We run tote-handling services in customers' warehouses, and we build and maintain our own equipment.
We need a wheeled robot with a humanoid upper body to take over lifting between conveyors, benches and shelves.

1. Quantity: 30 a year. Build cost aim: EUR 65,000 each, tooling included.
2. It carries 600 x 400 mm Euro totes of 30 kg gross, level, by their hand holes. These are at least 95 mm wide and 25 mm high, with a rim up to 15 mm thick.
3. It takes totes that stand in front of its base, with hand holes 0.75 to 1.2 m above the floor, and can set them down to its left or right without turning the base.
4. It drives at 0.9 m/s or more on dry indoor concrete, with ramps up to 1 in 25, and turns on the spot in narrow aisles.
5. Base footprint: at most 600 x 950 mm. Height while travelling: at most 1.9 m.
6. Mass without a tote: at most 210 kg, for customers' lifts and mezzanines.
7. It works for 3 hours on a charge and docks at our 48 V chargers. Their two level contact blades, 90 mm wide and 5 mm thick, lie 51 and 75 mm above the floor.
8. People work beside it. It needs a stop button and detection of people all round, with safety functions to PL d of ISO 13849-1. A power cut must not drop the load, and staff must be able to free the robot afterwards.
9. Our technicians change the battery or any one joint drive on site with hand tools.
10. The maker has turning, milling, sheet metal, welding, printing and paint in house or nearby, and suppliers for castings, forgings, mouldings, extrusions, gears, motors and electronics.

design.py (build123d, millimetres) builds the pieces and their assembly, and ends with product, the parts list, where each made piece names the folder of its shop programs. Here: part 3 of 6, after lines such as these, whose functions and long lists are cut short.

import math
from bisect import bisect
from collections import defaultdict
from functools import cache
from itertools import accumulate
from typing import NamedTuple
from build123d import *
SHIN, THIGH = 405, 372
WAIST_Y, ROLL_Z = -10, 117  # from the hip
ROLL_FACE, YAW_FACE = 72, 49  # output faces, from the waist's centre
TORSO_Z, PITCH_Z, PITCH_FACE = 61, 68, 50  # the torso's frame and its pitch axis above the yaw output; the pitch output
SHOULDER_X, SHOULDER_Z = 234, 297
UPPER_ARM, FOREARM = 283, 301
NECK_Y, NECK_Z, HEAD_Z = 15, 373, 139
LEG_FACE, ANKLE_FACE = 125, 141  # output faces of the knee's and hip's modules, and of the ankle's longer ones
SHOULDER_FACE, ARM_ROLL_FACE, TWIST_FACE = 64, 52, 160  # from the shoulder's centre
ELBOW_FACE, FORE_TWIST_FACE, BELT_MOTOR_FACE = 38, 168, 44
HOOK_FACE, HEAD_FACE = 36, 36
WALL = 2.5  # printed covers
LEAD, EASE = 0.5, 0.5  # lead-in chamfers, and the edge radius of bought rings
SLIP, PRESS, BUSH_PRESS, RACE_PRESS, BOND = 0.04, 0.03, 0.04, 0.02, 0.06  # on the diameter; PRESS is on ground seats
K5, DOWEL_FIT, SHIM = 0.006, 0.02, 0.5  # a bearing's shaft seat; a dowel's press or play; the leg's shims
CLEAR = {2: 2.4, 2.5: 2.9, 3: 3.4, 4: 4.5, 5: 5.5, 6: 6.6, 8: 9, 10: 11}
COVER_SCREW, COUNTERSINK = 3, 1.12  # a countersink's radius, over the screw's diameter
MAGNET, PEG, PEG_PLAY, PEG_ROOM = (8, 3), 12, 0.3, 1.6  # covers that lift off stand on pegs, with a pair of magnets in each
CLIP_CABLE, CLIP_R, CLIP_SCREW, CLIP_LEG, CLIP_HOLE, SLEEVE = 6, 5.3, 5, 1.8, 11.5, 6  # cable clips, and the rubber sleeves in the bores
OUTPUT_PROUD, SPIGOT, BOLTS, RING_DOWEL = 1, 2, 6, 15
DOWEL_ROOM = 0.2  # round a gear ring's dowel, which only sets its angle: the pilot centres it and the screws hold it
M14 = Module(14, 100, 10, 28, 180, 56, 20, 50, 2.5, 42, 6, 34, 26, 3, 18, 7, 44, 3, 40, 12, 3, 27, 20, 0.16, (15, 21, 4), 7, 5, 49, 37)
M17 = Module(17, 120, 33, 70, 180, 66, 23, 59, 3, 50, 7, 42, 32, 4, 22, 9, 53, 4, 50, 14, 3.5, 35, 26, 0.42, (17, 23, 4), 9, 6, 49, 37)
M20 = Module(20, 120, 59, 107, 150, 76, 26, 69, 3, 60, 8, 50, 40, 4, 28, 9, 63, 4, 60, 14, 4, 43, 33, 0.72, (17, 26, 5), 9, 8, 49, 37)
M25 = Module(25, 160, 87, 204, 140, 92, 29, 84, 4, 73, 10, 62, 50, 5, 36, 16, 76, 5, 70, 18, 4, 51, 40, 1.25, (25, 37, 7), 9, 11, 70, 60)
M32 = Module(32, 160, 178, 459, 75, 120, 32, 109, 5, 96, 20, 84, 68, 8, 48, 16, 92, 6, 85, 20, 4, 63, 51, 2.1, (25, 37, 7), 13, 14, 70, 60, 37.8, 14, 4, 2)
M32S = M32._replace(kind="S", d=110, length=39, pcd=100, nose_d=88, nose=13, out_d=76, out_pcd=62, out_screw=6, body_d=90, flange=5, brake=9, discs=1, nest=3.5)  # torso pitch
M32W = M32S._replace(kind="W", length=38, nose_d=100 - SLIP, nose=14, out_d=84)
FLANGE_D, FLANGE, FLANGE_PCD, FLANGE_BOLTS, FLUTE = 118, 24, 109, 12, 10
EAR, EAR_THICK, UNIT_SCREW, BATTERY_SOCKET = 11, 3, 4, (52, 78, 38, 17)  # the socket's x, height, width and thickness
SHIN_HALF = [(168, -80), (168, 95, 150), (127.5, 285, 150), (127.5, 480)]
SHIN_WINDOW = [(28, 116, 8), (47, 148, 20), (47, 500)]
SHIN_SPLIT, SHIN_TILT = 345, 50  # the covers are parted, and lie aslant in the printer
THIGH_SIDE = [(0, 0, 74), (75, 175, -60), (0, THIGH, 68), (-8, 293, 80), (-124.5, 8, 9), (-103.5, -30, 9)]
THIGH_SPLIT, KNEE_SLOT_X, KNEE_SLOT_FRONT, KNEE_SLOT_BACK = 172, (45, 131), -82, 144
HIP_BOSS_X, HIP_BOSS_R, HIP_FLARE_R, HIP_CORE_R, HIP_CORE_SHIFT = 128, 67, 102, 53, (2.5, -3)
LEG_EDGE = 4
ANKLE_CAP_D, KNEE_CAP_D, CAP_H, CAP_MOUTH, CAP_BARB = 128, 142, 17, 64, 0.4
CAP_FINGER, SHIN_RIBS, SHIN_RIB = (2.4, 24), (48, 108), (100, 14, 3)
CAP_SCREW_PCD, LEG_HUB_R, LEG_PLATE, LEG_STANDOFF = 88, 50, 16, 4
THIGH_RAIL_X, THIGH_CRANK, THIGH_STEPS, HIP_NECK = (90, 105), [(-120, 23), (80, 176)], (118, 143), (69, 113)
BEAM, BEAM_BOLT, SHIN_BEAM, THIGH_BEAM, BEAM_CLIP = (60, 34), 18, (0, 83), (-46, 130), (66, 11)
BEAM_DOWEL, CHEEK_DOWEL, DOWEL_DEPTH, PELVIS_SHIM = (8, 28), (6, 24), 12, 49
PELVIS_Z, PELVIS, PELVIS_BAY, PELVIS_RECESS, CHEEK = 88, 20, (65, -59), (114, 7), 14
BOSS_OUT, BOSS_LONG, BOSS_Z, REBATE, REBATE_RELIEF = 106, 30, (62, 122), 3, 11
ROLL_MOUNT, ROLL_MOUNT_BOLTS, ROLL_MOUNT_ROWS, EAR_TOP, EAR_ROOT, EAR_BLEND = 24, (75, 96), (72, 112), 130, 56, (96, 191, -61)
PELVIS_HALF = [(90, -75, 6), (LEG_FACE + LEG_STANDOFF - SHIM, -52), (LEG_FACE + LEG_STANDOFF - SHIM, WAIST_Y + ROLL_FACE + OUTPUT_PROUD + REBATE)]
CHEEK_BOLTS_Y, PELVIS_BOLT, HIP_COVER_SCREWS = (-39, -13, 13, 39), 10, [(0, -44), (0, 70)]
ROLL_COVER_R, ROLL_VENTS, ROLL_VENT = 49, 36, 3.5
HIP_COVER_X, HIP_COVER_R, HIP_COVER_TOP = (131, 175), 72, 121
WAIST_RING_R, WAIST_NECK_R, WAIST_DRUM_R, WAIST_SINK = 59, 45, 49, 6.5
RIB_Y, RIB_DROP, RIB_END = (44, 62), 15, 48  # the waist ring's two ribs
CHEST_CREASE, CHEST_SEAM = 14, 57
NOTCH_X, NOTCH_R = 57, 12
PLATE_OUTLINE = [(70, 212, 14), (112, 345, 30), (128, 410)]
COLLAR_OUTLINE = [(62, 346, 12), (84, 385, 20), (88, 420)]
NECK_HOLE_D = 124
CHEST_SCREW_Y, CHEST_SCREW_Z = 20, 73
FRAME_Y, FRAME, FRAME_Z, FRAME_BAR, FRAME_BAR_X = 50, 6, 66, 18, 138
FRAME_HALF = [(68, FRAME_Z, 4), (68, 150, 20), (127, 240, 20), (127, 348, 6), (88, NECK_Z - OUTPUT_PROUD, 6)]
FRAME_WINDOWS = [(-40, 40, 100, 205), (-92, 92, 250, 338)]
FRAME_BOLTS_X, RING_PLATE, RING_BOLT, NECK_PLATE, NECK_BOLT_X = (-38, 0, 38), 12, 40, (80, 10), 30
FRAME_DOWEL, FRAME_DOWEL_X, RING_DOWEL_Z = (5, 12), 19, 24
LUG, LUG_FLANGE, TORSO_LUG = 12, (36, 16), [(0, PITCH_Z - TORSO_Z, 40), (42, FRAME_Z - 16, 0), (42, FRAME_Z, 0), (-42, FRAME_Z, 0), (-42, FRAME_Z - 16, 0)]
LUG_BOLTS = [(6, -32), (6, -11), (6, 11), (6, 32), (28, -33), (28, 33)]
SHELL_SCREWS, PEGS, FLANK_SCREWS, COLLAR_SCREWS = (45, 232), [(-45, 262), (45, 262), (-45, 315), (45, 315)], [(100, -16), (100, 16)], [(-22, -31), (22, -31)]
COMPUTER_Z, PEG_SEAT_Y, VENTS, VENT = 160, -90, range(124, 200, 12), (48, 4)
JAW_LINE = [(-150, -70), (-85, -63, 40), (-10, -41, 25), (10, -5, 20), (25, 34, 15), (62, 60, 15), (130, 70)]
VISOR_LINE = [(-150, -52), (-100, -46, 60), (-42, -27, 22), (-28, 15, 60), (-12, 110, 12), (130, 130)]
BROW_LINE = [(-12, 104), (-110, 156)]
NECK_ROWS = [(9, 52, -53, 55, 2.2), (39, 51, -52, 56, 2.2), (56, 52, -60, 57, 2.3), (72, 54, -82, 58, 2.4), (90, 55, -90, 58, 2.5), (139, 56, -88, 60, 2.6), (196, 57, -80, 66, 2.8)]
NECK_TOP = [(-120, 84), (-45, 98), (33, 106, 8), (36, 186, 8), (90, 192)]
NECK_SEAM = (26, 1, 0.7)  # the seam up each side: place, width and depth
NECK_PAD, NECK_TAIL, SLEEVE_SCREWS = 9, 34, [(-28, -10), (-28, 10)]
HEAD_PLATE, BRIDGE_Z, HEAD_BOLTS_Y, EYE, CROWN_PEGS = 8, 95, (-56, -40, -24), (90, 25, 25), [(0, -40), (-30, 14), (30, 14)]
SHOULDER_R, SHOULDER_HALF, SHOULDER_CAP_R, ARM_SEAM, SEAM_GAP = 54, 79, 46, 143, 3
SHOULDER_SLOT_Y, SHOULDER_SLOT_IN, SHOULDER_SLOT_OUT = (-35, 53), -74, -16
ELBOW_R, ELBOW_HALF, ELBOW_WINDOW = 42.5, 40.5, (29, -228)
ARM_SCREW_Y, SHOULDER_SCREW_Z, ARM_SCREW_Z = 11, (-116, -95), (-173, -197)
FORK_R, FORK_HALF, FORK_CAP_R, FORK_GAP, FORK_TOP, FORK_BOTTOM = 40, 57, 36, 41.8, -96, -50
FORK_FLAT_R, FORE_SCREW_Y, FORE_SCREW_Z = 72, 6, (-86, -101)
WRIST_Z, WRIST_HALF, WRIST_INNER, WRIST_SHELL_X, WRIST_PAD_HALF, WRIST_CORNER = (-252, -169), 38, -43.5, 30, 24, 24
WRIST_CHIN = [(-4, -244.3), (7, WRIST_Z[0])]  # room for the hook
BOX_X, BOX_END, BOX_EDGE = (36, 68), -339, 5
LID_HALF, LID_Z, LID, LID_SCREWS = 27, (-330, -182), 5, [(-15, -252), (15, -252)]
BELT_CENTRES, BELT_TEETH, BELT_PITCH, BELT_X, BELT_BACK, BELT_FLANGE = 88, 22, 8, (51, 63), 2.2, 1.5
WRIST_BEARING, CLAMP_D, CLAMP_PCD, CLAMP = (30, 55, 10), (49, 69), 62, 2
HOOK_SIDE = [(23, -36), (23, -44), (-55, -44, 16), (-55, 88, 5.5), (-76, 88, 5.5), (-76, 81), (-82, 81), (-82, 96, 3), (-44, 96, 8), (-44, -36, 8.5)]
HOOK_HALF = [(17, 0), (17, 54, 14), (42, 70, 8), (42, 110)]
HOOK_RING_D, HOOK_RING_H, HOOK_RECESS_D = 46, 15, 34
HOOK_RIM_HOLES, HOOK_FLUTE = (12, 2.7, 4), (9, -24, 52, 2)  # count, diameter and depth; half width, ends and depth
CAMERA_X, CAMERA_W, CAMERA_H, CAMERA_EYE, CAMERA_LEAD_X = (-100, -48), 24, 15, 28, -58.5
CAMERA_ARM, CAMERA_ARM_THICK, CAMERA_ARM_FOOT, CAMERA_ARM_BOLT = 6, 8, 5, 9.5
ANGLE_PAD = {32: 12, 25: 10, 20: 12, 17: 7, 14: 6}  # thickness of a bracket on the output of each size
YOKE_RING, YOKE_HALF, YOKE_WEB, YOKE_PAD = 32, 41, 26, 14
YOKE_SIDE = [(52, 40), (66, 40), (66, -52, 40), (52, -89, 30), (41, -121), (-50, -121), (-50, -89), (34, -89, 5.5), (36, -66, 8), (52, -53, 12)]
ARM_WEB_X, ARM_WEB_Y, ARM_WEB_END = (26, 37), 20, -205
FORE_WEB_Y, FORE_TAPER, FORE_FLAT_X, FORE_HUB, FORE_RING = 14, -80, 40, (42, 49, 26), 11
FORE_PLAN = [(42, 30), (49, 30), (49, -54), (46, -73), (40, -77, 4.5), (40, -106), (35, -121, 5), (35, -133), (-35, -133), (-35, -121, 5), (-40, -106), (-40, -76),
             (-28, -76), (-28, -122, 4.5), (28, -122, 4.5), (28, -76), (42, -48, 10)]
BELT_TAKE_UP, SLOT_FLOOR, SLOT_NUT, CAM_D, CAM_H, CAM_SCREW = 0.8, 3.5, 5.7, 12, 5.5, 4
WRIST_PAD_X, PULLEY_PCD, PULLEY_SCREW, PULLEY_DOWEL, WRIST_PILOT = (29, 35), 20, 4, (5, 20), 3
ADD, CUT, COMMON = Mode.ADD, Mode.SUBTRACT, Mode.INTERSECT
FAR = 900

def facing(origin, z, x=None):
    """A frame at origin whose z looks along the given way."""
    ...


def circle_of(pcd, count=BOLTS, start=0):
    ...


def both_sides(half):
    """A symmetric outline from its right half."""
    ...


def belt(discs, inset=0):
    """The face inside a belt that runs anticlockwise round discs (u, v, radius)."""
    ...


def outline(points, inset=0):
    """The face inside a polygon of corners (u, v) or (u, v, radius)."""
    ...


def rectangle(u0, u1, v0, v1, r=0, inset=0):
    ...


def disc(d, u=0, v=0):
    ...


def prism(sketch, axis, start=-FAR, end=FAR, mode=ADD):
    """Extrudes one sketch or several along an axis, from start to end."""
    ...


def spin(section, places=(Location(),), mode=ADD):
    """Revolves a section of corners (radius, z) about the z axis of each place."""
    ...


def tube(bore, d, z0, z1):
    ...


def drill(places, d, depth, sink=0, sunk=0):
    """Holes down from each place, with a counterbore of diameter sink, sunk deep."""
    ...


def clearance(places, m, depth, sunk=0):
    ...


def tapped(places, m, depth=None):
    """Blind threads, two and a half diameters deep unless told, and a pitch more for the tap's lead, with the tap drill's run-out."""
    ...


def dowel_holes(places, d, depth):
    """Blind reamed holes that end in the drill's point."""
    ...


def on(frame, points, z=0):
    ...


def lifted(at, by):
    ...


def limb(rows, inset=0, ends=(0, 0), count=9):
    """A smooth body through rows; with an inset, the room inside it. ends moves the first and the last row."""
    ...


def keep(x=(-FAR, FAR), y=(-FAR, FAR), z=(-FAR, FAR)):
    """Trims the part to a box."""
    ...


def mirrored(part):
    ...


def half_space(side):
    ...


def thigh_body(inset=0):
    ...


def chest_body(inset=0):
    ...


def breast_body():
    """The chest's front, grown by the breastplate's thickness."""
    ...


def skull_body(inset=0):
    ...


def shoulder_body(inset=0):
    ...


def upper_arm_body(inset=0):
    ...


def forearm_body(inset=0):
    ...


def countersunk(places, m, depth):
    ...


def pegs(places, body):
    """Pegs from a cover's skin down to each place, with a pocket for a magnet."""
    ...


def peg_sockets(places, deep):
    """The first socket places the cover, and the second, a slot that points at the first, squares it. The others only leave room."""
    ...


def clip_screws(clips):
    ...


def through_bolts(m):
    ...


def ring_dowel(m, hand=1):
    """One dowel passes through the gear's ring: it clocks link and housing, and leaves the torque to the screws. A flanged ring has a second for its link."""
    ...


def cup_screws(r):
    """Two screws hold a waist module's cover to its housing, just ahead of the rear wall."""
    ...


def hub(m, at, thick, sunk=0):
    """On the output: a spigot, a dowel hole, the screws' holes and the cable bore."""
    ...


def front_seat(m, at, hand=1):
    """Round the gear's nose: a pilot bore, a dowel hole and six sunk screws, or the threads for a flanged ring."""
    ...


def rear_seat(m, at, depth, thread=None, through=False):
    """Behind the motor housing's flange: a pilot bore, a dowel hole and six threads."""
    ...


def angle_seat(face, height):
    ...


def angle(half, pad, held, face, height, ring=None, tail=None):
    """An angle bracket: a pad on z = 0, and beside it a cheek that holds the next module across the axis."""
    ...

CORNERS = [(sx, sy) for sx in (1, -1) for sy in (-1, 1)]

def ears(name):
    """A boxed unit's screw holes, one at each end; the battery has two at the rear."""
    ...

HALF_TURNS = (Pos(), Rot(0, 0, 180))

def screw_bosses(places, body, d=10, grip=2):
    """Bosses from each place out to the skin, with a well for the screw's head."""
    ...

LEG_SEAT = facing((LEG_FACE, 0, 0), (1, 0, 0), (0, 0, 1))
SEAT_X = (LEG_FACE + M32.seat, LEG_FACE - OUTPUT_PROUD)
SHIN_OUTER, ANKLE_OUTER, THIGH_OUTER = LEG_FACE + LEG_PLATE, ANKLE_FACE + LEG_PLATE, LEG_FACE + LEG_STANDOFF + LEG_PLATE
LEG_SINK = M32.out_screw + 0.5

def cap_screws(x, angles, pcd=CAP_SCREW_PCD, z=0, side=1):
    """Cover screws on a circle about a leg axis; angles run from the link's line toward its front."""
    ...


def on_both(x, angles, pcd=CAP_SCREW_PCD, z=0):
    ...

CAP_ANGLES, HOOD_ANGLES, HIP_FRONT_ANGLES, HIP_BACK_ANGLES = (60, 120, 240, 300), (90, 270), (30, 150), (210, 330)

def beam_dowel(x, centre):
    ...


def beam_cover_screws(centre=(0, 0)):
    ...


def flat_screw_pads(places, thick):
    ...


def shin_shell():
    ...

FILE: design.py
@cache
def make_knee_hood(side):
    """Closes the top of one of the shin's two legs."""
    with BuildPart() as hood:
        add(shin_shell())
        keep(x=(SHIN_WINDOW[-1][0] + WALL + 2, FAR), z=(SHIN_SPLIT, FAR))
        prism(disc(M32.out_d + 3, 0, SHIN), "x", mode=CUT)
        flat_screw_pads(cap_screws(SEAT_X[1], HOOD_ANGLES, M32.pcd, SHIN), SHIN_HALF[-1][0] - SEAT_X[1])
        if side < 0:
            mirror(about=Plane.YZ, mode=Mode.REPLACE)
    return hood.part


@cache
def thigh_shell():
    x0, x1 = KNEE_SLOT_X
    with BuildPart() as shell:
        add(thigh_body())
        add(thigh_body(WALL), mode=CUT)
        prism([rectangle(s * x0, s * x1, KNEE_SLOT_FRONT, 200, 9) for s in (1, -1)], "z", -FAR, 0, CUT)
        prism([rectangle(s * x0, s * x1, -20, KNEE_SLOT_BACK, 9) for s in (1, -1)], "y", 0, FAR, CUT)
        prism([disc(CAP_MOUTH), disc(M32.out_d + 3, 0, THIGH)], "x", mode=CUT)
    return shell.part


def thigh_front_zone():
    """The front covers take the sides with them, so that the seam lies on the rear edge."""
    with BuildSketch() as zone:
        add(belt(THIGH_SIDE, LEG_EDGE + 1))
        add(rectangle(0, FAR, THIGH - HIP_NECK[0] - 2, FAR), mode=CUT)
        add(rectangle(-FAR, 0, -FAR, FAR))
    return zone.sketch


@cache
def make_knee_cover(front):
    with BuildPart() as cover:
        add(thigh_shell())
        keep(z=(-FAR, THIGH_SPLIT))
        prism(thigh_front_zone(), "x", mode=COMMON if front else CUT)
        screw_bosses(on_both(THIGH_OUTER, CAP_ANGLES) if front else beam_cover_screws(THIGH_BEAM), thigh_body(1))
    return cover.part


@cache
def make_thigh_cover(front):
    with BuildPart() as cover:
        add(thigh_shell())
        keep(z=(THIGH_SPLIT, FAR))
        prism(thigh_front_zone(), "x", mode=COMMON if front else CUT)
        flat_screw_pads(on_both(SEAT_X[1], HIP_FRONT_ANGLES if front else HIP_BACK_ANGLES, M32.pcd, THIGH), HIP_BOSS_X - SEAT_X[1])
    return cover.part


@cache
def make_joint_cap(d):
    """A shallow dome on z = 0, with six barbed fingers that snap into the cover's mouth."""
    r, mouth, rim, finger = d / 2, CAP_MOUTH / 2 - 0.2, CAP_H - 6, CAP_FINGER[0]
    with BuildPart() as cap:
        spin([(0, CAP_H), (r / 2, CAP_H - 0.3, 300), (r - 4, rim + 3, 3), (r, rim - 1, 3), (r, 0), (r - WALL, 0), (r - WALL, rim - 2), (r - 6, rim), (r / 2, CAP_H - 3), (0, CAP_H - WALL)])
        with BuildPart():
            spin([(mouth, CAP_H - 2), (mouth, -WALL - 0.05), (mouth + 0.2 + CAP_BARB, -WALL - 0.05), (mouth - 0.3, -WALL - 3.5), (mouth - finger, -WALL - 3.5), (mouth - finger, CAP_H - 2)])
            with BuildSketch(Plane.XY.offset(-10)):
                with PolarLocations(mouth, 6):
                    Rectangle(12, CAP_FINGER[1])
            extrude(amount=40, mode=COMMON)
    return cap.part


# ================================================================ pelvis and waist
CHEEK_X = (LEG_FACE + LEG_STANDOFF, LEG_FACE + LEG_STANDOFF + CHEEK)
PELVIS_MID, PELVIS_BACK = PELVIS_Z + PELVIS / 2, PELVIS_HALF[-1][1]
PELVIS_THREAD, PELVIS_CLIP = 17, facing((-124, PELVIS_BACK, PELVIS_MID), (0, 1, 0))
ROLL_SEAT = facing((0, WAIST_Y + ROLL_FACE, ROLL_Z), (0, -1, 0), (0, 0, 1))


def cheek_bolts(x):
    return [facing((x, y, PELVIS_MID), (1, 0, 0)) for y in CHEEK_BOLTS_Y]


def hip_cover_screws():
    return [facing((CHEEK_X[1], y, z), (1, 0, 0)) for y, z in HIP_COVER_SCREWS]


def roll_mount_bolts(y):
    return [facing((s * x, y, z), (0, 1, 0)) for s in (1, -1) for x in ROLL_MOUNT_BOLTS for z in ROLL_MOUNT_ROWS]


@cache
def make_pelvis_cheek():
    with BuildPart() as cheek:
        prism(belt([(0, 0, LEG_HUB_R), (42, PELVIS_MID, PELVIS / 2), (-42, PELVIS_MID, PELVIS / 2)]), "x", *CHEEK_X)
        prism(disc(M32.out_d), "x", LEG_FACE, CHEEK_X[0])
        hub(M32, LEG_SEAT, CHEEK_X[1] - LEG_FACE, LEG_SINK)
        clearance(cheek_bolts(CHEEK_X[1]), PELVIS_BOLT, CHEEK)
        drill(beam_dowel(CHEEK_X[1], (0, PELVIS_MID)), CHEEK_DOWEL[0] - DOWEL_FIT, CHEEK)
        tapped(hip_cover_screws(), COVER_SCREW)
    return cheek.part


@cache
def make_pelvis_plate():
    with BuildPart() as plate:
        prism(outline(both_sides(PELVIS_HALF)), "z", PELVIS_Z, PELVIS_Z + PELVIS)
        prism([rectangle(s * PELVIS_BAY[0], s * BOSS_OUT, PELVIS_BACK - BOSS_LONG, PELVIS_BACK) for s in (1, -1)], "z", *BOSS_Z)
        prism(rectangle(-PELVIS_BAY[0], PELVIS_BAY[0], PELVIS_BAY[1], 200, 36), "z", mode=CUT)
        prism(disc(PELVIS_RECESS[0], 0, WAIST_Y), "z", PELVIS_Z + PELVIS - PELVIS_RECESS[1], FAR, CUT)  # for the yaw module's flange
        tapped([p for turn in HALF_TURNS for p in (turn * q for q in cheek_bolts(CHEEK_X[0] - SHIM))], PELVIS_BOLT, PELVIS_THREAD)
        dowel_holes([turn * p for turn in HALF_TURNS for p in beam_dowel(CHEEK_X[0] - SHIM, (0, PELVIS_MID))], CHEEK_DOWEL[0] + DOWEL_FIT, DOWEL_DEPTH + 1)
        tapped(roll_mount_bolts(PELVIS_BACK), PELVIS_BOLT, PELVIS_THREAD)
        tapped(clip_screws([PELVIS_CLIP]), CLIP_SCREW, 7)
    return plate.part


def hip_cover_body(inset):
    corner = HIP_COVER_R - 16
    with BuildPart() as body:
        prism(belt([(0, 0, HIP_COVER_R), (corner, HIP_COVER_TOP - 16, 16), (-corner, HIP_COVER_TOP - 16, 16)], inset), "x", HIP_COVER_X[0] - inset, HIP_COVER_X[1] - inset)
        fillet(body.faces().sort_by(Axis.X)[-1].edges(), 11 - inset)
    return body.part


@cache
def make_hip_cover():
    with BuildPart() as cover:
        add(hip_cover_body(0))
        add(hip_cover_body(WALL), mode=CUT)
        screw_bosses(hip_cover_screws(), hip_cover_body(1))
    return cover.part

@cache
def make_roll_mount():
    """One deep web from ear to ear, blended into the ring in its middle: the upper body's moment meets no neck on its way."""
    front, back, (low, high), inner = PELVIS_BACK - REBATE, PELVIS_BACK + ROLL_MOUNT, BOSS_Z, PELVIS_BAY[0] - SLIP
    ring, ear = (0, ROLL_Z, WAIST_RING_R), [(BOSS_OUT - 2, low + 2, 2), (BOSS_OUT - 4, EAR_TOP - 4, 4), EAR_BLEND]
    with BuildPart() as mount:
        prism(belt([ring, *ear, ring, *[(-x, z, r) for x, z, r in reversed(ear)]]), "y", front, back)
        prism([disc(FLANGE_D + 1, 0, ROLL_Z), rectangle(-EAR_ROOT, EAR_ROOT, -FAR, FAR)], "y", front + M32W.nose, back, CUT)
        prism([rectangle(s * inner, s * FAR, -FAR, high) for s in (1, -1)] + [disc(REBATE_RELIEF, s * (inner + REBATE), high - REBATE) for s in (1, -1)], "y", front, PELVIS_BACK, CUT)
        front_seat(M32W, ROLL_SEAT)
        clearance(roll_mount_bolts(back), PELVIS_BOLT, ROLL_MOUNT)
    return mount.part


def motor_cup(r, inset=0):
    """Section of a cover that slides over a waist module's motor."""
    top, end = M32S.back - M32S.flange - M32S.screw - 1, M32S.end - 6
    if inset:
        return [(0, top), (M32S.body_d / 2 + 0.15, top), (M32S.body_d / 2 + 0.15, end + WALL, 2), (0, end + WALL)]
    return [(0, top), (r, top), (r, end, 7), (0, end)]


@cache
def make_roll_cover():
    """Built in the roll module's frame."""
    r = ROLL_COVER_R
    with BuildPart() as cover:
        spin(motor_cup(r))
        spin(motor_cup(r, WALL), mode=CUT)
        drill([facing((x, y, M32S.tail - z), (x, y, 0), (0, 0, 1)) for z in (2, 9) for x, y in circle_of(2 * r, ROLL_VENTS)], ROLL_VENT, 5)  # two rows of vents
        countersunk(cup_screws(r), COVER_SCREW, 5)
        prism(rectangle(-r - 1, -20, -9, 9, 3), "z", -FAR, M32S.board, CUT)  # cable
    return cover.part


YAW_SEAT = angle_seat(YAW_FACE, ROLL_FACE)
PITCH_SEAT = angle_seat(PITCH_FACE, PITCH_Z)


def pad_half(m):
    return m.out_d / 2 + 2


@cache
def make_waist_ring():
    """Carries the upper body ahead of the roll output: two deep ribs run from the pad round the sides of the yaw gear."""
    top, under, pad, (inner, outer) = YAW_FACE - OUTPUT_PROUD, YAW_FACE + M32W.seat, ANGLE_PAD[32], RIB_Y
    with BuildPart() as ring:
        prism(outline([(top, 0), (top, FAR), (under, FAR), (under, RIB_END + 3, 8), (RIB_DROP, RIB_END - 2, 20), (-RIB_DROP, 2 * pad, 10), (-RIB_DROP, 0)]), "y", -2 * outer, 2 * outer)
        prism(belt([(0, 0, M32W.out_d / 2), (-RIB_DROP, -outer - 2, 0), (-RIB_DROP, outer + 2, 0)]), "z", 0, pad)
        prism(belt([(-outer, 0, 0), (outer, 0, 0), (0, ROLL_FACE, WAIST_RING_R)]), "x", mode=COMMON)
        prism([disc(FLANGE_D + 1, 0, ROLL_FACE)], "x", -FAR, under, CUT)
        prism(rectangle(-inner, inner, pad, ROLL_FACE, 10.5), "x", -FAR, under, CUT)
        front_seat(M32W, YAW_SEAT)
        hub(M32W, Pos(), pad + 1, WAIST_SINK + 1)
    return ring.part


@cache
def make_waist_yoke():
    with BuildPart() as yoke:
        angle(pad_half(M32S), ANGLE_PAD[32], M32S, PITCH_FACE, PITCH_Z)
        hub(M32S, Pos(), ANGLE_PAD[32], WAIST_SINK)
    return yoke.part


def waist_neck(inset):
    end = PITCH_FACE + M32S.seat - 0.3
    with BuildPart() as neck:
        prism(belt([(0, 0, WAIST_NECK_R), (end + 9, -40, 4), (end + 9, 40, 4)], inset), "z", 0.5 - inset, PITCH_Z)
        keep(x=(-FAR, end + inset))
    return neck.part


@cache
def make_waist_cover():
    with BuildPart() as cover:
        add(waist_neck(0))
        add(waist_neck(WALL), mode=CUT)
        spin(motor_cup(WAIST_DRUM_R), [PITCH_SEAT])
        spin(motor_cup(WAIST_DRUM_R, WALL), [PITCH_SEAT], CUT)
        prism(disc(M32S.d + 0.6, 0, PITCH_Z), "x", PITCH_FACE + motor_cup(0)[0][1], FAR, CUT)
        countersunk([PITCH_SEAT * p for p in cup_screws(WAIST_DRUM_R)], COVER_SCREW, 5)
        prism(disc(14, 0, PITCH_Z - M32S.post_pcd / 2), "x", -FAR, PITCH_FACE + M32S.end, CUT)  # cable
    return cover.part


# ================================================================ torso under its shells
BAR_TOP, BAR_MID = FRAME_Z + FRAME_BAR, FRAME_Z + FRAME_BAR / 2
TORSO_HUB = facing((PITCH_FACE, 0, PITCH_Z - TORSO_Z), (1, 0, 0), (0, 0, 1))
SHOULDER_SEAT = facing((SHOULDER_X - SHOULDER_FACE, 0, SHOULDER_Z), (1, 0, 0), (0, 0, 1))
RING_X = SHOULDER_X - SHOULDER_FACE + M25.back - M25.flange
NECK_SEAT = Pos(0, NECK_Y, NECK_Z)
NECK_TOP_Z = NECK_Z - OUTPUT_PROUD
COMPUTER_PLACE = facing((0, FRAME_Y + FRAME, COMPUTER_Z), (0, 1, 0))
GYRO_PLACE = Pos(-20, 0, BAR_TOP)
TORSO_CLIP = facing((-28, FRAME_Y + FRAME, 91), (0, 1, 0))


def frame_bolts(y, side):
    """Screws through a torso plate into the bar, the shoulder rings and the neck plate."""
    def at(points):
        return [facing((x, side * y, z), (0, side, 0)) for x, z in points]
    return (at([(x, BAR_MID) for x in FRAME_BOLTS_X]), at([(sx * (RING_X - RING_PLATE / 2), SHOULDER_Z + sz * RING_BOLT) for sx, sz in CORNERS]),
            at([(s * NECK_BOLT_X, NECK_TOP_Z - NECK_PLATE[1] / 2) for s in (1, -1)]))


def frame_dowels(y):
    """Pressed into the back plate: two each place the bar, the shoulder rings and the neck plate."""
    def at(points):
        return [facing((x, y, z), (0, 1, 0)) for x, z in points]
    return (at([(s * FRAME_DOWEL_X, BAR_MID) for s in (1, -1)]), at([(sx * (RING_X - RING_PLATE / 2), SHOULDER_Z + sz * RING_DOWEL_Z) for sx, sz in CORNERS]),
            at([(s * FRAME_DOWEL_X, NECK_TOP_Z - NECK_PLATE[1] / 2) for s in (1, -1)]))


def frame_dowel_holes(places):
    dowel_holes(places, FRAME_DOWEL[0] + DOWEL_FIT, FRAME_DOWEL[1] - FRAME + 1)


def chest_screws(side):
    return [facing((s * FRAME_BAR_X, side * CHEST_SCREW_Y, CHEST_SCREW_Z), (s, 0, 0)) for s in (1, -1)]


def shell_screws(side):
    return [facing((s * SHELL_SCREWS[0], side * (FRAME_Y + FRAME), SHELL_SCREWS[1]), (0, side, 0)) for s in (1, -1)]


def flank_screws(side):
    return [facing((side * x, y, FRAME_Z), (0, 0, -1)) for x, y in FLANK_SCREWS]


def lug_bolts(z):
    return on(Pos(PITCH_FACE, 0, z), LUG_BOLTS)


@cache
def make_torso_lug():
    with BuildPart() as lug:
        prism(belt(TORSO_LUG), "x", PITCH_FACE, PITCH_FACE + LUG_FLANGE[0])
        prism(rectangle(-FAR, FAR, -FAR, FRAME_Z - LUG_FLANGE[1]), "x", PITCH_FACE + LUG, FAR, CUT)  # the flange's second row of screws takes the sideways moment
        hub(M32S, TORSO_HUB, LUG, WAIST_SINK)
        tapped(lug_bolts(FRAME_Z), 6, 10.5)
    return lug.part


@cache
def make_torso_bar():
    half = [(70, -FRAME_Y), (FRAME_BAR_X, -27), (FRAME_BAR_X, 27), (70, FRAME_Y)]
    with BuildPart() as bar:
        prism(outline(both_sides(half)), "z", FRAME_Z, BAR_TOP)
        prism([rectangle(s * 74, s * 92, -24, 24, 7) for s in (1, -1)] + [rectangle(8, 42, -24, 24, 7)], "z", mode=CUT)
        clearance(lug_bolts(BAR_TOP), 6, FRAME_BAR)
        tapped([p for side in (1, -1) for p in frame_bolts(FRAME_Y, side)[0]], 6)
        frame_dowel_holes(frame_dowels(FRAME_Y)[0])
        tapped([p for side in (1, -1) for p in chest_screws(side) + flank_screws(side)], COVER_SCREW)
        tapped(on(GYRO_PLACE, ears("Inertial sensor")), UNIT_SCREW)
    return bar.part


@cache
def make_torso_plate():
    """Drawn as the back plate; the front plate is the same, turned round."""
    outer = FRAME_Y + FRAME
    with BuildPart() as plate:
        prism(outline(both_sides(FRAME_HALF)), "y", FRAME_Y, outer)
        prism([rectangle(*window, 12) for window in FRAME_WINDOWS], "y", mode=CUT)
        for bolts, m in zip(frame_bolts(outer, 1), (6, 6, 4)):
            clearance(bolts, m, FRAME)
        drill([p for row in frame_dowels(outer) for p in row], FRAME_DOWEL[0] - DOWEL_FIT, FRAME)
        drill(shell_screws(1), COVER_SCREW, FRAME)
        drill(clip_screws([TORSO_CLIP]), CLIP_SCREW, FRAME)
        drill(on(COMPUTER_PLACE, ears("Chest computer")), UNIT_SCREW, FRAME)
    return plate.part


@cache
def make_shoulder_ring():
    """It has dowel holes in both edges, so that it serves either side."""
    with BuildPart() as ring:
        prism(rectangle(-FRAME_Y, FRAME_Y, SHOULDER_Z - FRAME_Y, SHOULDER_Z + FRAME_Y), "x", RING_X - RING_PLATE, RING_X)
        rear_seat(M25, SHOULDER_SEAT, RING_PLATE, RING_PLATE, through=True)
        tapped([p for side in (1, -1) for p in frame_bolts(FRAME_Y, side)[1] if p.position.X > 0], 6, 12)
        frame_dowel_holes([q for turn in HALF_TURNS for p in frame_dowels(FRAME_Y)[1] if (q := turn * p).position.X > 0])
    return ring.part


@cache
def make_neck_plate():
    w, thick = NECK_PLATE
    with BuildPart() as plate:
        prism(rectangle(-w / 2, w / 2, -FRAME_Y, FRAME_Y), "z", NECK_TOP_Z - thick, NECK_TOP_Z)
        drill([NECK_SEAT * Pos(0, 0, M14.seat)], M14.d + 1, thick)
        front_seat(M14, NECK_SEAT)
        tapped([p for side in (1, -1) for p in frame_bolts(FRAME_Y, side)[2]], 4, 8)
        frame_dowel_holes(frame_dowels(FRAME_Y)[2])
        drill(collar_screws(), COVER_SCREW, thick)
    return plate.part


def collar_screws():
    return on(Pos(), COLLAR_SCREWS, NECK_TOP_Z)


# ---------------------------------------------------------------- torso shells
@cache
def chest_shell():
    with BuildPart() as shell:
        add(chest_body())
        add(chest_body(WALL), mode=CUT)
        prism(rectangle(-NOTCH_X, NOTCH_X, -FAR, CHEST_SEAM - 0.5, NOTCH_R), "y", mode=CUT)
        prism(disc(M25.d + 3, 0, SHOULDER_Z), "x", mode=CUT)
        prism(disc(NECK_HOLE_D, 0, NECK_Y), "z", 340, FAR, CUT)
    return shell.part


def breast_pegs():
    return [facing((x, PEG_SEAT_Y, z), (0, -1, 0)) for x, z in PEGS]


@cache
def make_chest_shell(side):
    with BuildPart() as shell:
        add(chest_shell())
        screw_bosses(chest_screws(side) + shell_screws(side), chest_body(1))
        keep(y=half_space(side), z=(CHEST_SEAM, FAR))
        prism(outline(both_sides(COLLAR_OUTLINE), -0.3), "y", mode=CUT)
        if side < 0:  # sockets for the breastplate's pegs
            with BuildPart():
                prism([disc(PEG + 6, *p) for p in PEGS], "y", -FAR, PEG_SEAT_Y + 6)
                add(chest_body(1), mode=COMMON)
            peg_sockets(breast_pegs(), 40)
        else:  # the computer's warm air leaves here
            prism([rectangle(-VENT[0], VENT[0], z, z + VENT[1], 1.5) for z in VENTS], "y", FRAME_Y, FAR, CUT)
    return shell.part


@cache
def make_flank(side):
    if side < 0:
        return mirrored(make_flank(1))
    with BuildPart() as flank:
        add(chest_shell())
        keep(x=(NOTCH_X + 0.5, FAR), z=(-FAR, CHEST_SEAM))
        screw_bosses(flank_screws(1), chest_body(1))
    return flank.part


@cache
def make_collar():
    with BuildPart() as collar:
        add(chest_shell())
        prism(outline(both_sides(COLLAR_OUTLINE)), "y", mode=COMMON)
        with BuildPart():  # a floor under the neck, on the neck plate
            prism(disc(NECK_HOLE_D + 5, 0, NECK_Y), "z", NECK_TOP_Z, FAR)
            add(chest_body(1), mode=COMMON)
            prism(disc(NECK_HOLE_D - 0.6, 0, NECK_Y), "z", NECK_TOP_Z + 2, FAR, CUT)
            prism(disc(2 * NECK_TAIL + 18, 0, NECK_Y), "z", mode=CUT)
        clearance([Pos(0, 0, 2) * p for p in collar_screws()], COVER_SCREW, 2)
    return collar.part


@cache
def make_breastplate():
    with BuildPart() as plate:
        add(breast_body())
        prism(outline(both_sides(PLATE_OUTLINE)), "y", -FAR, -10, COMMON)
        prism(outline(both_sides(COLLAR_OUTLINE), -0.3), "y", mode=CUT)
        add(chest_body(-0.35), mode=CUT)
        pegs(breast_pegs(), chest_body(-3))
    return plate.part


# ================================================================ neck and head
HEAD_SEAT = angle_seat(HEAD_FACE, HEAD_Z)
HEAD_HUB = facing((HEAD_FACE, 0, 0), (1, 0, 0), (0, 0, 1))
SHELF, EYE_Y, EYE_SCREWS = 5, -84, [(-22, 0), (22, 0)]


def crown_pegs():
    return on(Pos(), CROWN_PEGS, BRIDGE_Z + SHELF + 2)


def head_bolts(z):
    return [Pos(HEAD_FACE + HEAD_PLATE / 2, y, z) for y in HEAD_BOLTS_Y]


@cache
def make_neck_bracket():
    with BuildPart() as bracket:
        angle(pad_half(M14), NECK_PAD, M14, HEAD_FACE, HEAD_Z, tail=NECK_TAIL)
        hub(M14, Pos(), NECK_PAD)
        drill(on(Pos(), SLEEVE_SCREWS, NECK_PAD), COVER_SCREW, NECK_PAD)
    return bracket.part


@cache
def make_neck_sleeve():
    with BuildPart() as sleeve:
        add(limb(NECK_ROWS, count=14))
        add(limb(NECK_ROWS, WALL, (-1, 1), 14), mode=CUT)
        prism(outline([*NECK_TOP, (90, 250), (-120, 250)]), "x", mode=CUT)
        with BuildPart(mode=CUT):
            y, wide, deep = NECK_SEAM
            prism(rectangle(-FAR, FAR, y, y + wide), "z", 0, NECK_ROWS[-1][0])
            add(limb(NECK_ROWS, deep, (-1, 1), 14), mode=CUT)
        with BuildPart():  # the shelf that is screwed to the bracket
            prism(rectangle(-FAR, -22, -FAR, FAR), "z", NECK_PAD, NECK_PAD + 3)
            add(limb(NECK_ROWS, 1, (-1, 1), 14), mode=COMMON)
        clearance(on(Pos(), SLEEVE_SCREWS, NECK_PAD + 3), COVER_SCREW, 3)
    return sleeve.part


@cache
def make_head_plate():
    with BuildPart() as plate:
        prism(belt([(0, 0, pad_half(M14)), (HEAD_BOLTS_Y[-1] + 5, BRIDGE_Z - 4, 4), (HEAD_BOLTS_Y[0] - 5, BRIDGE_Z - 4, 4)]), "x", HEAD_FACE, HEAD_FACE + HEAD_PLATE)
        hub(M14, HEAD_HUB, HEAD_PLATE, 3.5)
        tapped(head_bolts(BRIDGE_Z), 4)
    return plate.part


@cache
def skull_shell():
    with BuildPart() as shell:
        add(skull_body())
        add(skull_body(WALL), mode=CUT)
    return shell.part


def visor_zone():
    return outline([*VISOR_LINE, (130, 200), (-150, 200)])


@cache
def make_head_shell():
    with BuildPart() as shell:
        add(skull_shell())
        prism(outline([*JAW_LINE, (130, -100), (-150, -100)]), "x", mode=CUT)
        prism(visor_zone(), "x", mode=CUT)
        with BuildPart():  # the shelf that carries the camera and is screwed to the head plate
            prism(outline(both_sides([(48, EYE_Y - 12, 6), (48, -8), (90, -8), (90, 30)])), "z", BRIDGE_Z, BRIDGE_Z + SHELF)
            add(skull_body(1), mode=COMMON)
        spin([(0, -3), (PEG / 2 + 3, -3), (PEG / 2 + 3, 4), (0, 4)], crown_pegs())
        peg_sockets(crown_pegs(), 4)
        clearance(head_bolts(BRIDGE_Z + SHELF), 4, SHELF)
        clearance(on(Pos(0, EYE_Y), EYE_SCREWS, BRIDGE_Z + SHELF), COVER_SCREW, SHELF)
    return shell.part


@cache
def make_visor(face):
    """The smoked face, or the black crown behind it, which lifts off over the head's screws."""
    (y0, z0), (y1, z1) = BROW_LINE
    with BuildPart() as visor:
        add(skull_shell())
        prism(visor_zone(), "x", mode=COMMON)
        prism(outline([(y0, z0), (y1, z1), (-200, z1), (-200, -100), (y0, -100)]), "x", mode=COMMON if face else CUT)
        if not face:
            pegs(crown_pegs(), skull_body(1))
    return visor.part


@cache
def make_head_camera():
    w, deep, high = EYE
    with BuildPart() as camera:
        prism(rectangle(-w / 2, w / 2, -high, 0, 8), "y", -deep / 2, deep / 2)
        drill([facing((x, -deep / 2, -high / 2), (0, -1, 0)) for x in (-30, -10, 10, 30)], 9, 1)
        drill(on(Pos(), EYE_SCREWS), COVER_SCREW, 6)
    return camera.part


# ================================================================ arm: brackets under their covers
ARM_ROLL_SEAT = angle_seat(ARM_ROLL_FACE, SHOULDER_FACE)
YOKE_HUB = facing((0, ARM_ROLL_FACE, 0), (0, 1, 0), (0, 0, 1))
TWIST_SEAT = facing((0, 0, -TWIST_FACE), (0, 0, -1), (1, 0, 0))
TWIST_HUB = TWIST_SEAT * Rot(0, 0, 60)
ELBOW_HUB = facing((ELBOW_FACE, 0, 0), (1, 0, 0), (0, 0, 1))
ELBOW_SEAT = Pos(0, 0, -UPPER_ARM) * ELBOW_HUB * Rot(0, 0, 180)
FORE_SEAT = facing((0, 0, -FORE_TWIST_FACE), (0, 0, -1), (1, 0, 0))
FORE_TURN = {1: Rot(0, 0, 90), -1: Rot(0, 0, -90)}  # on either arm the twist module's sockets look to the rear, between the bracket's webs
WRIST_REACH = FOREARM - FORE_TWIST_FACE
BELT_MOTOR_SEAT = angle_seat(BELT_MOTOR_FACE, WRIST_REACH - BELT_CENTRES)
WRIST_AXIS = angle_seat(0, WRIST_REACH)
BEARING_X = BELT_X[0] - 1 - CLAMP - WRIST_BEARING[2]
HOOK_SEAT = angle_seat(HOOK_FACE, WRIST_PAD_X[1])
HOOK_HUB = facing((0, -HOOK_FACE, 0), (0, -1, 0), (1, 0, 0))
PULLEY_D = BELT_TEETH * BELT_PITCH / math.pi - 1.6
CAMERA_SCREWS = [(CAMERA_LEAD_X + s * 6.5, 0) for s in (1, -1)]
CAM_PLACE = BELT_MOTOR_SEAT * Pos((M17.d + CAM_D) / 2, BELT_TAKE_UP, M17.seat)
PULLEY_BOLTS = [p for k, p in enumerate(circle_of(PULLEY_PCD)) if k % 3]  # as the wrist bracket sees them
PULLEY_DOWELS = circle_of(PULLEY_PCD, 2)


def side_screws(x, y, heights, side=None):
    """Cover screws in both flanks of an arm link; side picks the front or the rear pair."""
    return [facing((sx * x, sy * y, z), (sx, 0, 0)) for sx, sy in CORNERS for z in heights if side in (None, sy)]


def shoulder_screws(side=None):
    return side_screws(YOKE_HALF, ARM_SCREW_Y, SHOULDER_SCREW_Z, side)


def arm_screws(side=None):
    return side_screws(ARM_WEB_X[1], ARM_SCREW_Y, ARM_SCREW_Z, side)


def fore_screws(side=None):
    return side_screws(FORE_FLAT_X, FORE_SCREW_Y, FORE_SCREW_Z, side)


def lid_screws(x):
    return [facing((x, y, z), (1, 0, 0)) for y, z in LID_SCREWS]


def wrist_shell_screws():
    return [facing((5.5 - WRIST_SHELL_X, s * WRIST_PAD_HALF, -FORE_TWIST_FACE - 3.5), (0, s, 0)) for s in (1, -1)]


@cache
def make_shoulder_bracket():
    with BuildPart() as bracket:
        angle(pad_half(M25), ANGLE_PAD[25], M25, ARM_ROLL_FACE, SHOULDER_FACE)
        hub(M25, Pos(), ANGLE_PAD[25])
    return bracket.part


@cache
def make_shoulder_insert():
    """The dark sleeve on the roll module that shows through the shoulder's slot; built in that module's frame."""
    r = SHOULDER_R - WALL - 1
    with BuildPart() as insert:
        spin([(M25.d / 2 + 0.15, M25.seat), (r, M25.seat), (r, M25.end + 6), (r - 2, M25.end + 6), (r - 2, M25.back), (M25.d / 2 + 0.15, M25.back)])
        prism(rectangle(-FAR, -35, -FAR, FAR), "z", mode=CUT)
    return insert.part


@cache
def make_shoulder_yoke():
    bottom = -TWIST_FACE - M20.back + M20.flange
    with BuildPart() as yoke:
        prism(outline([(YOKE_HALF, -YOKE_HALF, 24), (YOKE_HALF, 22, 20), (YOKE_WEB, ARM_ROLL_FACE), (-YOKE_WEB, ARM_ROLL_FACE), (-YOKE_HALF, 22, 20), (-YOKE_HALF, -YOKE_HALF, 24)]), "z", bottom, bottom + YOKE_RING)
        r = pad_half(M25)
        prism(belt([(0, 0, r), (-YOKE_WEB - 30, -58, -30), (-YOKE_WEB, bottom, 0), (YOKE_WEB, bottom, 0), (YOKE_WEB + 30, -58, -30)]), "y", 0, 70)
        prism(outline(YOKE_SIDE), "x", mode=COMMON)
        hub(M25, YOKE_HUB, YOKE_PAD, YOKE_PAD - ANGLE_PAD[25])
        rear_seat(M20, TWIST_SEAT, YOKE_RING + 6)
        tapped(shoulder_screws(), COVER_SCREW, 6)
    return yoke.part


@cache
def make_arm_bracket():
    inner, outer = ARM_WEB_X
    top, under = -TWIST_FACE, -TWIST_FACE - ANGLE_PAD[20]
    with BuildPart() as bracket:
        with BuildSketch() as pad:
            Rectangle(2 * outer, 2 * ARM_WEB_Y)
            Circle(pad_half(M20) - 1)
            fillet([v for v in pad.vertices() if abs(v.X) < outer - 1 and abs(v.Y) > 1], 7)
        prism(pad.sketch, "z", under, top)
        prism(outline([(outer, top), (outer, -UPPER_ARM), (inner, -UPPER_ARM), (inner, under, 4.5), (-inner, under, 4.5), (-inner, ARM_WEB_END), (-outer, ARM_WEB_END), (-outer, top)]), "y", -ARM_WEB_Y, ARM_WEB_Y)
        with BuildSketch() as cheek:
            add(rectangle(-ARM_WEB_Y, ARM_WEB_Y, -UPPER_ARM, ARM_WEB_END))
            add(disc(M20.d + 2, 0, -UPPER_ARM))
            fillet([v for v in cheek.vertices() if ARM_WEB_END - 1 > v.Y > 1 - UPPER_ARM], 7)
        prism(cheek.sketch, "x", inner, outer)
        prism(disc(M20.d + 4, 0, -UPPER_ARM), "x", 0, ELBOW_FACE + M20.seat, CUT)
        hub(M20, TWIST_HUB, ANGLE_PAD[20])
        front_seat(M20, ELBOW_SEAT)
        tapped(arm_screws(), COVER_SCREW, 7)
    return bracket.part


@cache
def make_forearm_bracket():
    bottom, (inner, outer, r) = -FORE_TWIST_FACE - M17.back + M17.flange, FORE_HUB
    with BuildPart() as bracket:
        prism(outline(FORE_PLAN), "y")
        prism(belt([(0, 0, r), (-FORE_WEB_Y - 30, FORE_TAPER, -30), (-FORE_WEB_Y, bottom, 0), (FORE_WEB_Y, bottom, 0), (FORE_WEB_Y + 30, FORE_TAPER, -30)]), "x", mode=COMMON)
        prism(disc(2 * r), "x", ELBOW_FACE, inner)
        ring = M17.d / 2 + 1
        prism(belt([(0, 0, ring), (35, -FORE_WEB_Y, 0), (35, FORE_WEB_Y, 0), (0, 0, ring), (-35, FORE_WEB_Y, 0), (-35, -FORE_WEB_Y, 0)]), "z", bottom, bottom + FORE_RING)
        hub(M20, ELBOW_HUB, outer - ELBOW_FACE, 4.5)
        for turn in FORE_TURN.values():
            rear_seat(M17, FORE_SEAT * turn, 16, 8)
        tapped(fore_screws(), COVER_SCREW, 6)
    return bracket.part


def belt_slots(points, width, more=0):
    """Slots along the belt, round points of the belt motor's face."""
    z, play = WRIST_REACH - BELT_CENTRES, BELT_TAKE_UP + more
    return [belt([(-v, z + u - play, width / 2), (-v, z + u + play, width / 2)]) for u, v in points]


@cache
def make_belt_cam():
    """An eccentric nut: turned with a spanner, it pushes the belt motor along its slots, and then stops it there."""
    with BuildPart() as cam:
        with BuildSketch():
            with Locations((0, BELT_TAKE_UP)):
                RegularPolygon(5, 6, major_radius=False)
        extrude(amount=CAM_H)
        prism(disc(CAM_D, 0, BELT_TAKE_UP), "z", 0, CAM_H - 3)
        prism(disc(CAM_SCREW), "z", mode=CUT)
    return cam.part


@cache
def make_wrist_frame():
    """Built on the forearm twist's output: z runs out along the forearm. The belt motor sits in slots, and is screwed from its own side into nuts that slide in them."""
    half, pad = M17.d / 2 + 1, ANGLE_PAD[17]
    inner, outer = BELT_MOTOR_FACE + M17.seat, BELT_MOTOR_FACE - OUTPUT_PROUD
    boss = CLAMP_D[1] / 2
    with BuildPart() as frame:
        prism(rectangle(-WRIST_SHELL_X, outer, -WRIST_PAD_HALF, WRIST_PAD_HALF), "z", 0, pad)
        motor = WRIST_REACH - BELT_CENTRES
        prism(belt([(-WRIST_PAD_HALF, 0, 0), (WRIST_PAD_HALF, 0, 0), (44, pad + 1, -20), (0, motor, half), (0, WRIST_REACH, boss), (0, motor, half), (-44, pad + 1, -20)]), "x", inner, outer)
        prism(disc(2 * boss, 0, WRIST_REACH), "x", outer, BEARING_X + WRIST_BEARING[2])
        seat = (WRIST_BEARING[1] - RACE_PRESS) / 2
        top = BEARING_X + WRIST_BEARING[2]
        spin([(0, inner), (seat - 3, inner), (seat - 3, BEARING_X), (seat, BEARING_X), (seat, top - LEAD), (seat + LEAD, top), (0, top)], [WRIST_AXIS], CUT)
        drill(on(WRIST_AXIS, circle_of(CLAMP_PCD), top), COVER_SCREW, top - inner)
        hub(M17, Pos(), pad)
        prism(belt_slots([(0, 0)], M17.nose_d + SLIP) + belt_slots(through_bolts(M17), CLEAR[M17.screw]) + belt_slots(ring_dowel(M17), M17.screw + DOWEL_ROOM), "x", inner, outer, CUT)
        prism(belt_slots(through_bolts(M17), SLOT_NUT, 0.9), "x", inner + SLOT_FLOOR, outer, CUT)
        clearance(lifted([CAM_PLACE], M17.nose), CAM_SCREW, M17.nose)
        drill([FORE_SEAT.inverse() * p for p in lid_screws(outer)], COVER_SCREW, outer - inner)
        tapped([FORE_SEAT.inverse() * p for p in wrist_shell_screws()] + camera_arm_screws(), COVER_SCREW, 6)
    return frame.part


@cache
def make_bearing_clamp():
    """Holds the wrist bearing's outer ring against its shoulder."""
    with BuildPart() as clamp:
        spin(tube(*CLAMP_D, 0, CLAMP))
        countersunk(on(Pos(), circle_of(CLAMP_PCD), CLAMP), COVER_SCREW, CLAMP)
    return clamp.part


def camera_arm_screws():
    return [facing((-WRIST_SHELL_X, s * CAMERA_ARM_BOLT, ANGLE_PAD[17] / 2), (-1, 0, 0)) for s in (1, -1)]


@cache
def make_camera_arm():
    """Holds the camera by its inner block, and leaves its lenses free to look at the hook."""
    pad, toe = CAMERA_ARM_THICK, CAMERA_ARM_BOLT + 3
    with BuildPart() as arm:
        prism(rectangle(CAMERA_X[0] + CAMERA_EYE + 2, -WRIST_SHELL_X - 1, -CAMERA_ARM, CAMERA_ARM, 2), "z", 0, pad)
        prism(rectangle(-WRIST_SHELL_X - CAMERA_ARM_FOOT, -WRIST_SHELL_X, -toe, toe), "z", 0, pad)
        clearance(lifted(camera_arm_screws(), CAMERA_ARM_FOOT), COVER_SCREW, CAMERA_ARM_FOOT)
        countersunk(on(Pos(), CAMERA_SCREWS, pad), COVER_SCREW, pad)
        drill([Pos(CAMERA_LEAD_X, 0, pad)], 4.2, pad)
    return arm.part


def pulley_teeth():
    """Round-tooth grooves for an 8 mm belt."""
    with BuildSketch() as teeth:
        Circle(PULLEY_D / 2)
        with PolarLocations(PULLEY_D / 2, BELT_TEETH):
            SlotOverall(6.8, 5.2, mode=CUT)
    return teeth.sketch


@cache
def make_drive_pulley():
    """Built on its module's output."""
    low, top = BELT_X[0] - BELT_MOTOR_FACE, BELT_X[1] - BELT_MOTOR_FACE
    with BuildPart() as pulley:
        prism(pulley_teeth(), "z", low, top)
        prism(disc(PULLEY_D + 5), "z", low - BELT_FLANGE, low)  # guides the belt's inner edge
        prism(disc(M17.out_d), "z", 0, low)
        hub(M17, Pos(), top, 8)
    return pulley.part


@cache
def make_wrist_pulley():
    """Built on the wrist's axis, z from the middle of the wrist; its neck runs through the bearing."""
    neck, top, face = WRIST_BEARING[0] / 2 + 0.005, BEARING_X + WRIST_BEARING[2], BELT_X[1] + BELT_FLANGE
    end, quarter = BEARING_X + WRIST_PILOT + 0.2, Rot(0, 0, 90)
    with BuildPart() as pulley:
        prism(pulley_teeth(), "z", *BELT_X)
        prism(disc(PULLEY_D + 5), "z", BELT_X[1], face)  # guides the belt's outer edge
        spin([(0, end), (neck - LEAD, end), (neck, end + LEAD), (neck, top), (neck + 4, top), (neck + 4, BELT_X[0]), (0, BELT_X[0])])
        clearance(on(quarter, PULLEY_BOLTS, face), PULLEY_SCREW, face - end, 8 + BELT_FLANGE)
        drill(on(quarter, PULLEY_DOWELS, face), PULLEY_DOWEL[0] + DOWEL_FIT, face - end)
        drill([Pos(0, 0, face)], 9, face)
    return pulley.part


@cache
def make_wrist_belt():
    """Goes on slack, and the cam then tensions it to 400 N; its teeth are left out"""
    r = PULLEY_D / 2
    with BuildPart() as band:
        with BuildSketch(Plane.XY.offset(BELT_X[0] + 0.2)):
            SlotCenterToCenter(BELT_CENTRES, 2 * (r + BELT_BACK))
            SlotCenterToCenter(BELT_CENTRES, 2 * r, mode=CUT)
        extrude(amount=BELT_X[1] - BELT_X[0] - 0.4)
    return band.part


@cache
def make_wrist_bracket():
    """Its pad faces the wrist bearing: z runs inward from there. A pilot centres it in the bearing, and two dowels take the pulley's torque."""
    pad, boss, r = WRIST_PAD_X[1] - WRIST_PAD_X[0], BEARING_X - WRIST_PAD_X[1], (WRIST_BEARING[0] - SLIP) / 2
    end = -boss - WRIST_PILOT
    with BuildPart() as bracket:
        angle(WRIST_BEARING[0] / 2 + 4, pad, M14, HOOK_FACE, WRIST_PAD_X[1])
        prism(disc(WRIST_BEARING[0] + 8), "z", -boss, 0)
        spin([(0, end), (r - LEAD, end), (r, end + LEAD), (r, 0), (0, 0)])
        drill(on(Pos(), PULLEY_BOLTS, pad), PULLEY_SCREW, pad - end)
        drill(on(Pos(), PULLEY_DOWELS, pad), PULLEY_DOWEL[0] - DOWEL_FIT, pad - end)
        drill([Pos(0, 0, pad)], 9, pad - end)
    return bracket.part

@cache
def make_hook():
    """Built about the middle of the wrist; its lip fits the hand hole of a 600 x 400 Euro tote."""
    r, stem, back = HOOK_RING_D / 2, HOOK_HALF[0][0], HOOK_SIDE[2][0]
    top = HOOK_HUB * Pos(0, 0, HOOK_RING_H)
    with BuildPart() as hook:
        prism(outline([(v, u, *rest) for u, v, *rest in both_sides(HOOK_HALF)]), "x")
        prism(belt([(0, 0, r), (HOOK_SIDE[-1][0], stem, 0), (back, stem, 0), (back, -stem, 0), (HOOK_SIDE[-1][0], -stem, 0)]), "y", -60, 0)
        prism(outline(HOOK_SIDE), "z", mode=COMMON)
        spin([(0, 0), (r, 0), (r, HOOK_RING_H - LEAD), (r - LEAD, HOOK_RING_H), (0, HOOK_RING_H)], [HOOK_HUB])
        drill([top], HOOK_RECESS_D, 5)
        drill(on(top, circle_of((HOOK_RING_D + HOOK_RECESS_D) / 2, HOOK_RIM_HOLES[0], 15)), *HOOK_RIM_HOLES[1:])
        half, start, end, deep = HOOK_FLUTE
        prism(rectangle(start, end, -half, half, 7), "x", back, back + deep, CUT)  # leaves a rib along each edge of the stem
        hub(M14, HOOK_HUB, HOOK_RING_H - 5)
    return hook.part


@cache
def make_wrist_camera():
    """Built in the wrist frame's place."""
    x0, x1 = CAMERA_X
    with BuildPart() as camera:
        prism(rectangle(x0, x0 + CAMERA_EYE, -CAMERA_W / 2, CAMERA_W / 2, 3), "z", -CAMERA_H, 0)
        prism(rectangle(x0 + CAMERA_EYE + 3, x1, -CAMERA_W / 2, CAMERA_W / 2, 3), "z", -CAMERA_H, 0)
        prism(rectangle(x0 + 20, x1 - 5, -9, 9), "z", 3 - CAMERA_H, 0)
        drill(on(Pos(), CAMERA_SCREWS), COVER_SCREW, 7)
        drill([Pos(x0 + CAMERA_EYE / 2 + s * 8, 0, 0) for s in (1, -1)], 8, 1)
    return camera.part


# ---------------------------------------------------------------- arm covers
@cache
def shoulder_shell():
    with BuildPart() as shell:
        add(shoulder_body())
        add(shoulder_body(WALL), mode=CUT)
        screw_bosses(shoulder_screws(), shoulder_body(1))
        prism(rectangle(*SHOULDER_SLOT_Y, SHOULDER_SLOT_IN, 200, 10), "x", -FAR, 0, CUT)
        prism(rectangle(*SHOULDER_SLOT_Y, SHOULDER_SLOT_OUT, 200, 10), "x", 0, FAR, CUT)
    return shell.part


@cache
def make_shoulder_cover(rear, side):
    if side < 0:
        return mirrored(make_shoulder_cover(rear, 1))
    with BuildPart() as cover:
        add(shoulder_shell())
        keep(y=half_space(rear))
    return cover.part


@cache
def make_arm_cover(rear):
    """The right arm takes the same two halves, turned round."""
    with BuildPart() as cover:
        add(upper_arm_body())
        add(upper_arm_body(WALL), mode=CUT)
        screw_bosses(arm_screws(rear), upper_arm_body(1))
        for side, hole in ((1, 2 * FORE_HUB[2] + 3), (-1, M20.body_d + 2)):
            prism(disc(hole, 0, -UPPER_ARM), "x", 0, side * FAR, CUT)
        prism(rectangle(-ELBOW_WINDOW[0], ELBOW_WINDOW[0], -UPPER_ARM, ELBOW_WINDOW[1], 3), "x", 0, FAR, CUT)  # on the outer side
        prism(rectangle(-6, 6, 20 - UPPER_ARM, FORK_R - 1.5 - UPPER_ARM, 2), "x", -FAR, 0, CUT)  # cable
        keep(y=half_space(rear))
    return cover.part


@cache
def make_forearm_cover(rear):
    """One half serves both arms: it is the same on its left and its right."""
    with BuildPart() as cover:
        add(forearm_body())
        add(forearm_body(WALL), mode=CUT)
        screw_bosses(fore_screws(rear), forearm_body(1))
        keep(y=half_space(rear))
        prism(rectangle(-FORK_GAP, FORK_GAP, FORK_BOTTOM if rear > 0 else FORK_TOP, 200, 20), "y", mode=CUT)
    return cover.part


def wrist_body(inset):
    with BuildPart() as body:
        section = [(BOX_X[0] + 5, -WRIST_HALF), (BOX_X[0] + 5, WRIST_HALF), (WRIST_INNER, WRIST_HALF, WRIST_CORNER), (WRIST_INNER, -WRIST_HALF, WRIST_CORNER)]
        prism(outline(section, inset), "z", WRIST_Z[0] + inset, WRIST_Z[1] + inset)
        prism(outline([(-99, WRIST_CHIN[0][1]), *WRIST_CHIN, (99, WRIST_Z[0]), (99, 0), (-99, 0)], inset), "y", mode=COMMON)
    return body.part


@cache
def make_wrist_shell():
    with BuildPart() as shell:
        add(wrist_body(0))
        add(wrist_body(WALL), mode=CUT)
        keep(x=(-FAR, BOX_X[0] - 0.3))
        screw_bosses(wrist_shell_screws(), wrist_body(1), d=8)
        keep(z=(-FAR, WRIST_Z[1]))
        prism(rectangle(-FAR, 0, -CAMERA_ARM - 0.5, CAMERA_ARM + 0.5), "z", -FORE_TWIST_FACE - ANGLE_PAD[17] - 5, 0, CUT)
        prism(rectangle(-15, 25, -27, 27, 8), "z", -FAR, WRIST_Z[0] + 12, CUT)  # the hook's ring and the yaw module's cable
        prism(rectangle(0, FAR, -CAM_D / 2 - 2, CAM_D / 2 + 2), "z", -FAR, WRIST_Z[0] + 12, CUT)  # the belt's cam
    return shell.part


def box_body(inset):
    with BuildPart() as body:
        prism(outline([(-WRIST_HALF, BOX_END, 14), (WRIST_HALF, BOX_END, 14), (WRIST_HALF, WRIST_Z[1] + 4, 8), (-WRIST_HALF, WRIST_Z[1] + 4, 8)], inset), "x", BOX_X[0] - inset, BOX_X[1] - inset)
        chamfer(body.faces().sort_by(Axis.X)[-1].edges(), BOX_EDGE - 1.5 * inset)
    return body.part


@cache
def make_belt_cover():
    with BuildPart() as cover:
        add(box_body(0))
        add(box_body(WALL), mode=CUT)
        prism([disc(8, *p) for p in LID_SCREWS], "x", BELT_MOTOR_FACE - OUTPUT_PROUD, BOX_X[1] - 1)
        prism(rectangle(-LID_HALF, LID_HALF, *LID_Z, 6, 4), "x", BOX_X[1] - WALL, FAR, CUT)
        prism(rectangle(-LID_HALF, LID_HALF, LID_SCREWS[0][1] - 5, LID_SCREWS[0][1] + 5), "x", BOX_X[1] - WALL - 1, BOX_X[1])
        clearance(lid_screws(BOX_X[1]), COVER_SCREW, BOX_X[1])
        prism(rectangle(-30, 30, WRIST_Z[1] - 1, 0), "x", 0, BELT_MOTOR_FACE, CUT)
        prism(rectangle(-FAR, FAR, WRIST_Z[1] + 2, 0), "x", 0, FORK_R, CUT)
    return cover.part


@cache
def make_belt_lid():
    with BuildPart() as lid:
        prism(rectangle(-LID_HALF, LID_HALF, *LID_Z, 6), "x", BOX_X[1], BOX_X[1] + LID)
        chamfer(lid.faces().sort_by(Axis.X)[-1].edges(), 3)
        for span in ((LID_Z[0], LID_SCREWS[0][1] - 1), (LID_SCREWS[0][1] + 1, LID_Z[1])):
            prism(rectangle(-LID_HALF, LID_HALF, *span, 6, 4), "x", 0, BOX_X[1] + LID - 2, CUT)
        clearance(lid_screws(BOX_X[1] + LID), COVER_SCREW, LID, 3.5)
    return lid.part


# ================================================================ where each copy goes, on which body, and in what order
places, pieces, bodies, sockets = defaultdict(list), {}, defaultdict(list), {}
joints, drives, couples, joins, stops, springs, order = [], [], [], [], [], [], []
SILVER, WHITE, BLACK, DARK = "#c9ccd1 paint", "white paint", "black paint", "#3c3e42 paint"
BLACK_ALU, GREY_ALU = "#1e1f21 anodised aluminium", "#3c3e42 anodised aluminium"
ALU, HARD_ALU, STEEL = "aluminium 6061-T6", "aluminium 7075-T6", "mild steel S235"
SIDES = ((1, "left", Pos()), (-1, "right", Rot(0, 0, 180)))


def made(name, material, finish, **more):
    pieces[name] = {"folder": name.lower().replace(" ", "_"), "material": material, "finish": finish, **more}
    return name


def printed(name, finish=SILVER):
    return made(name, "PA12", finish)
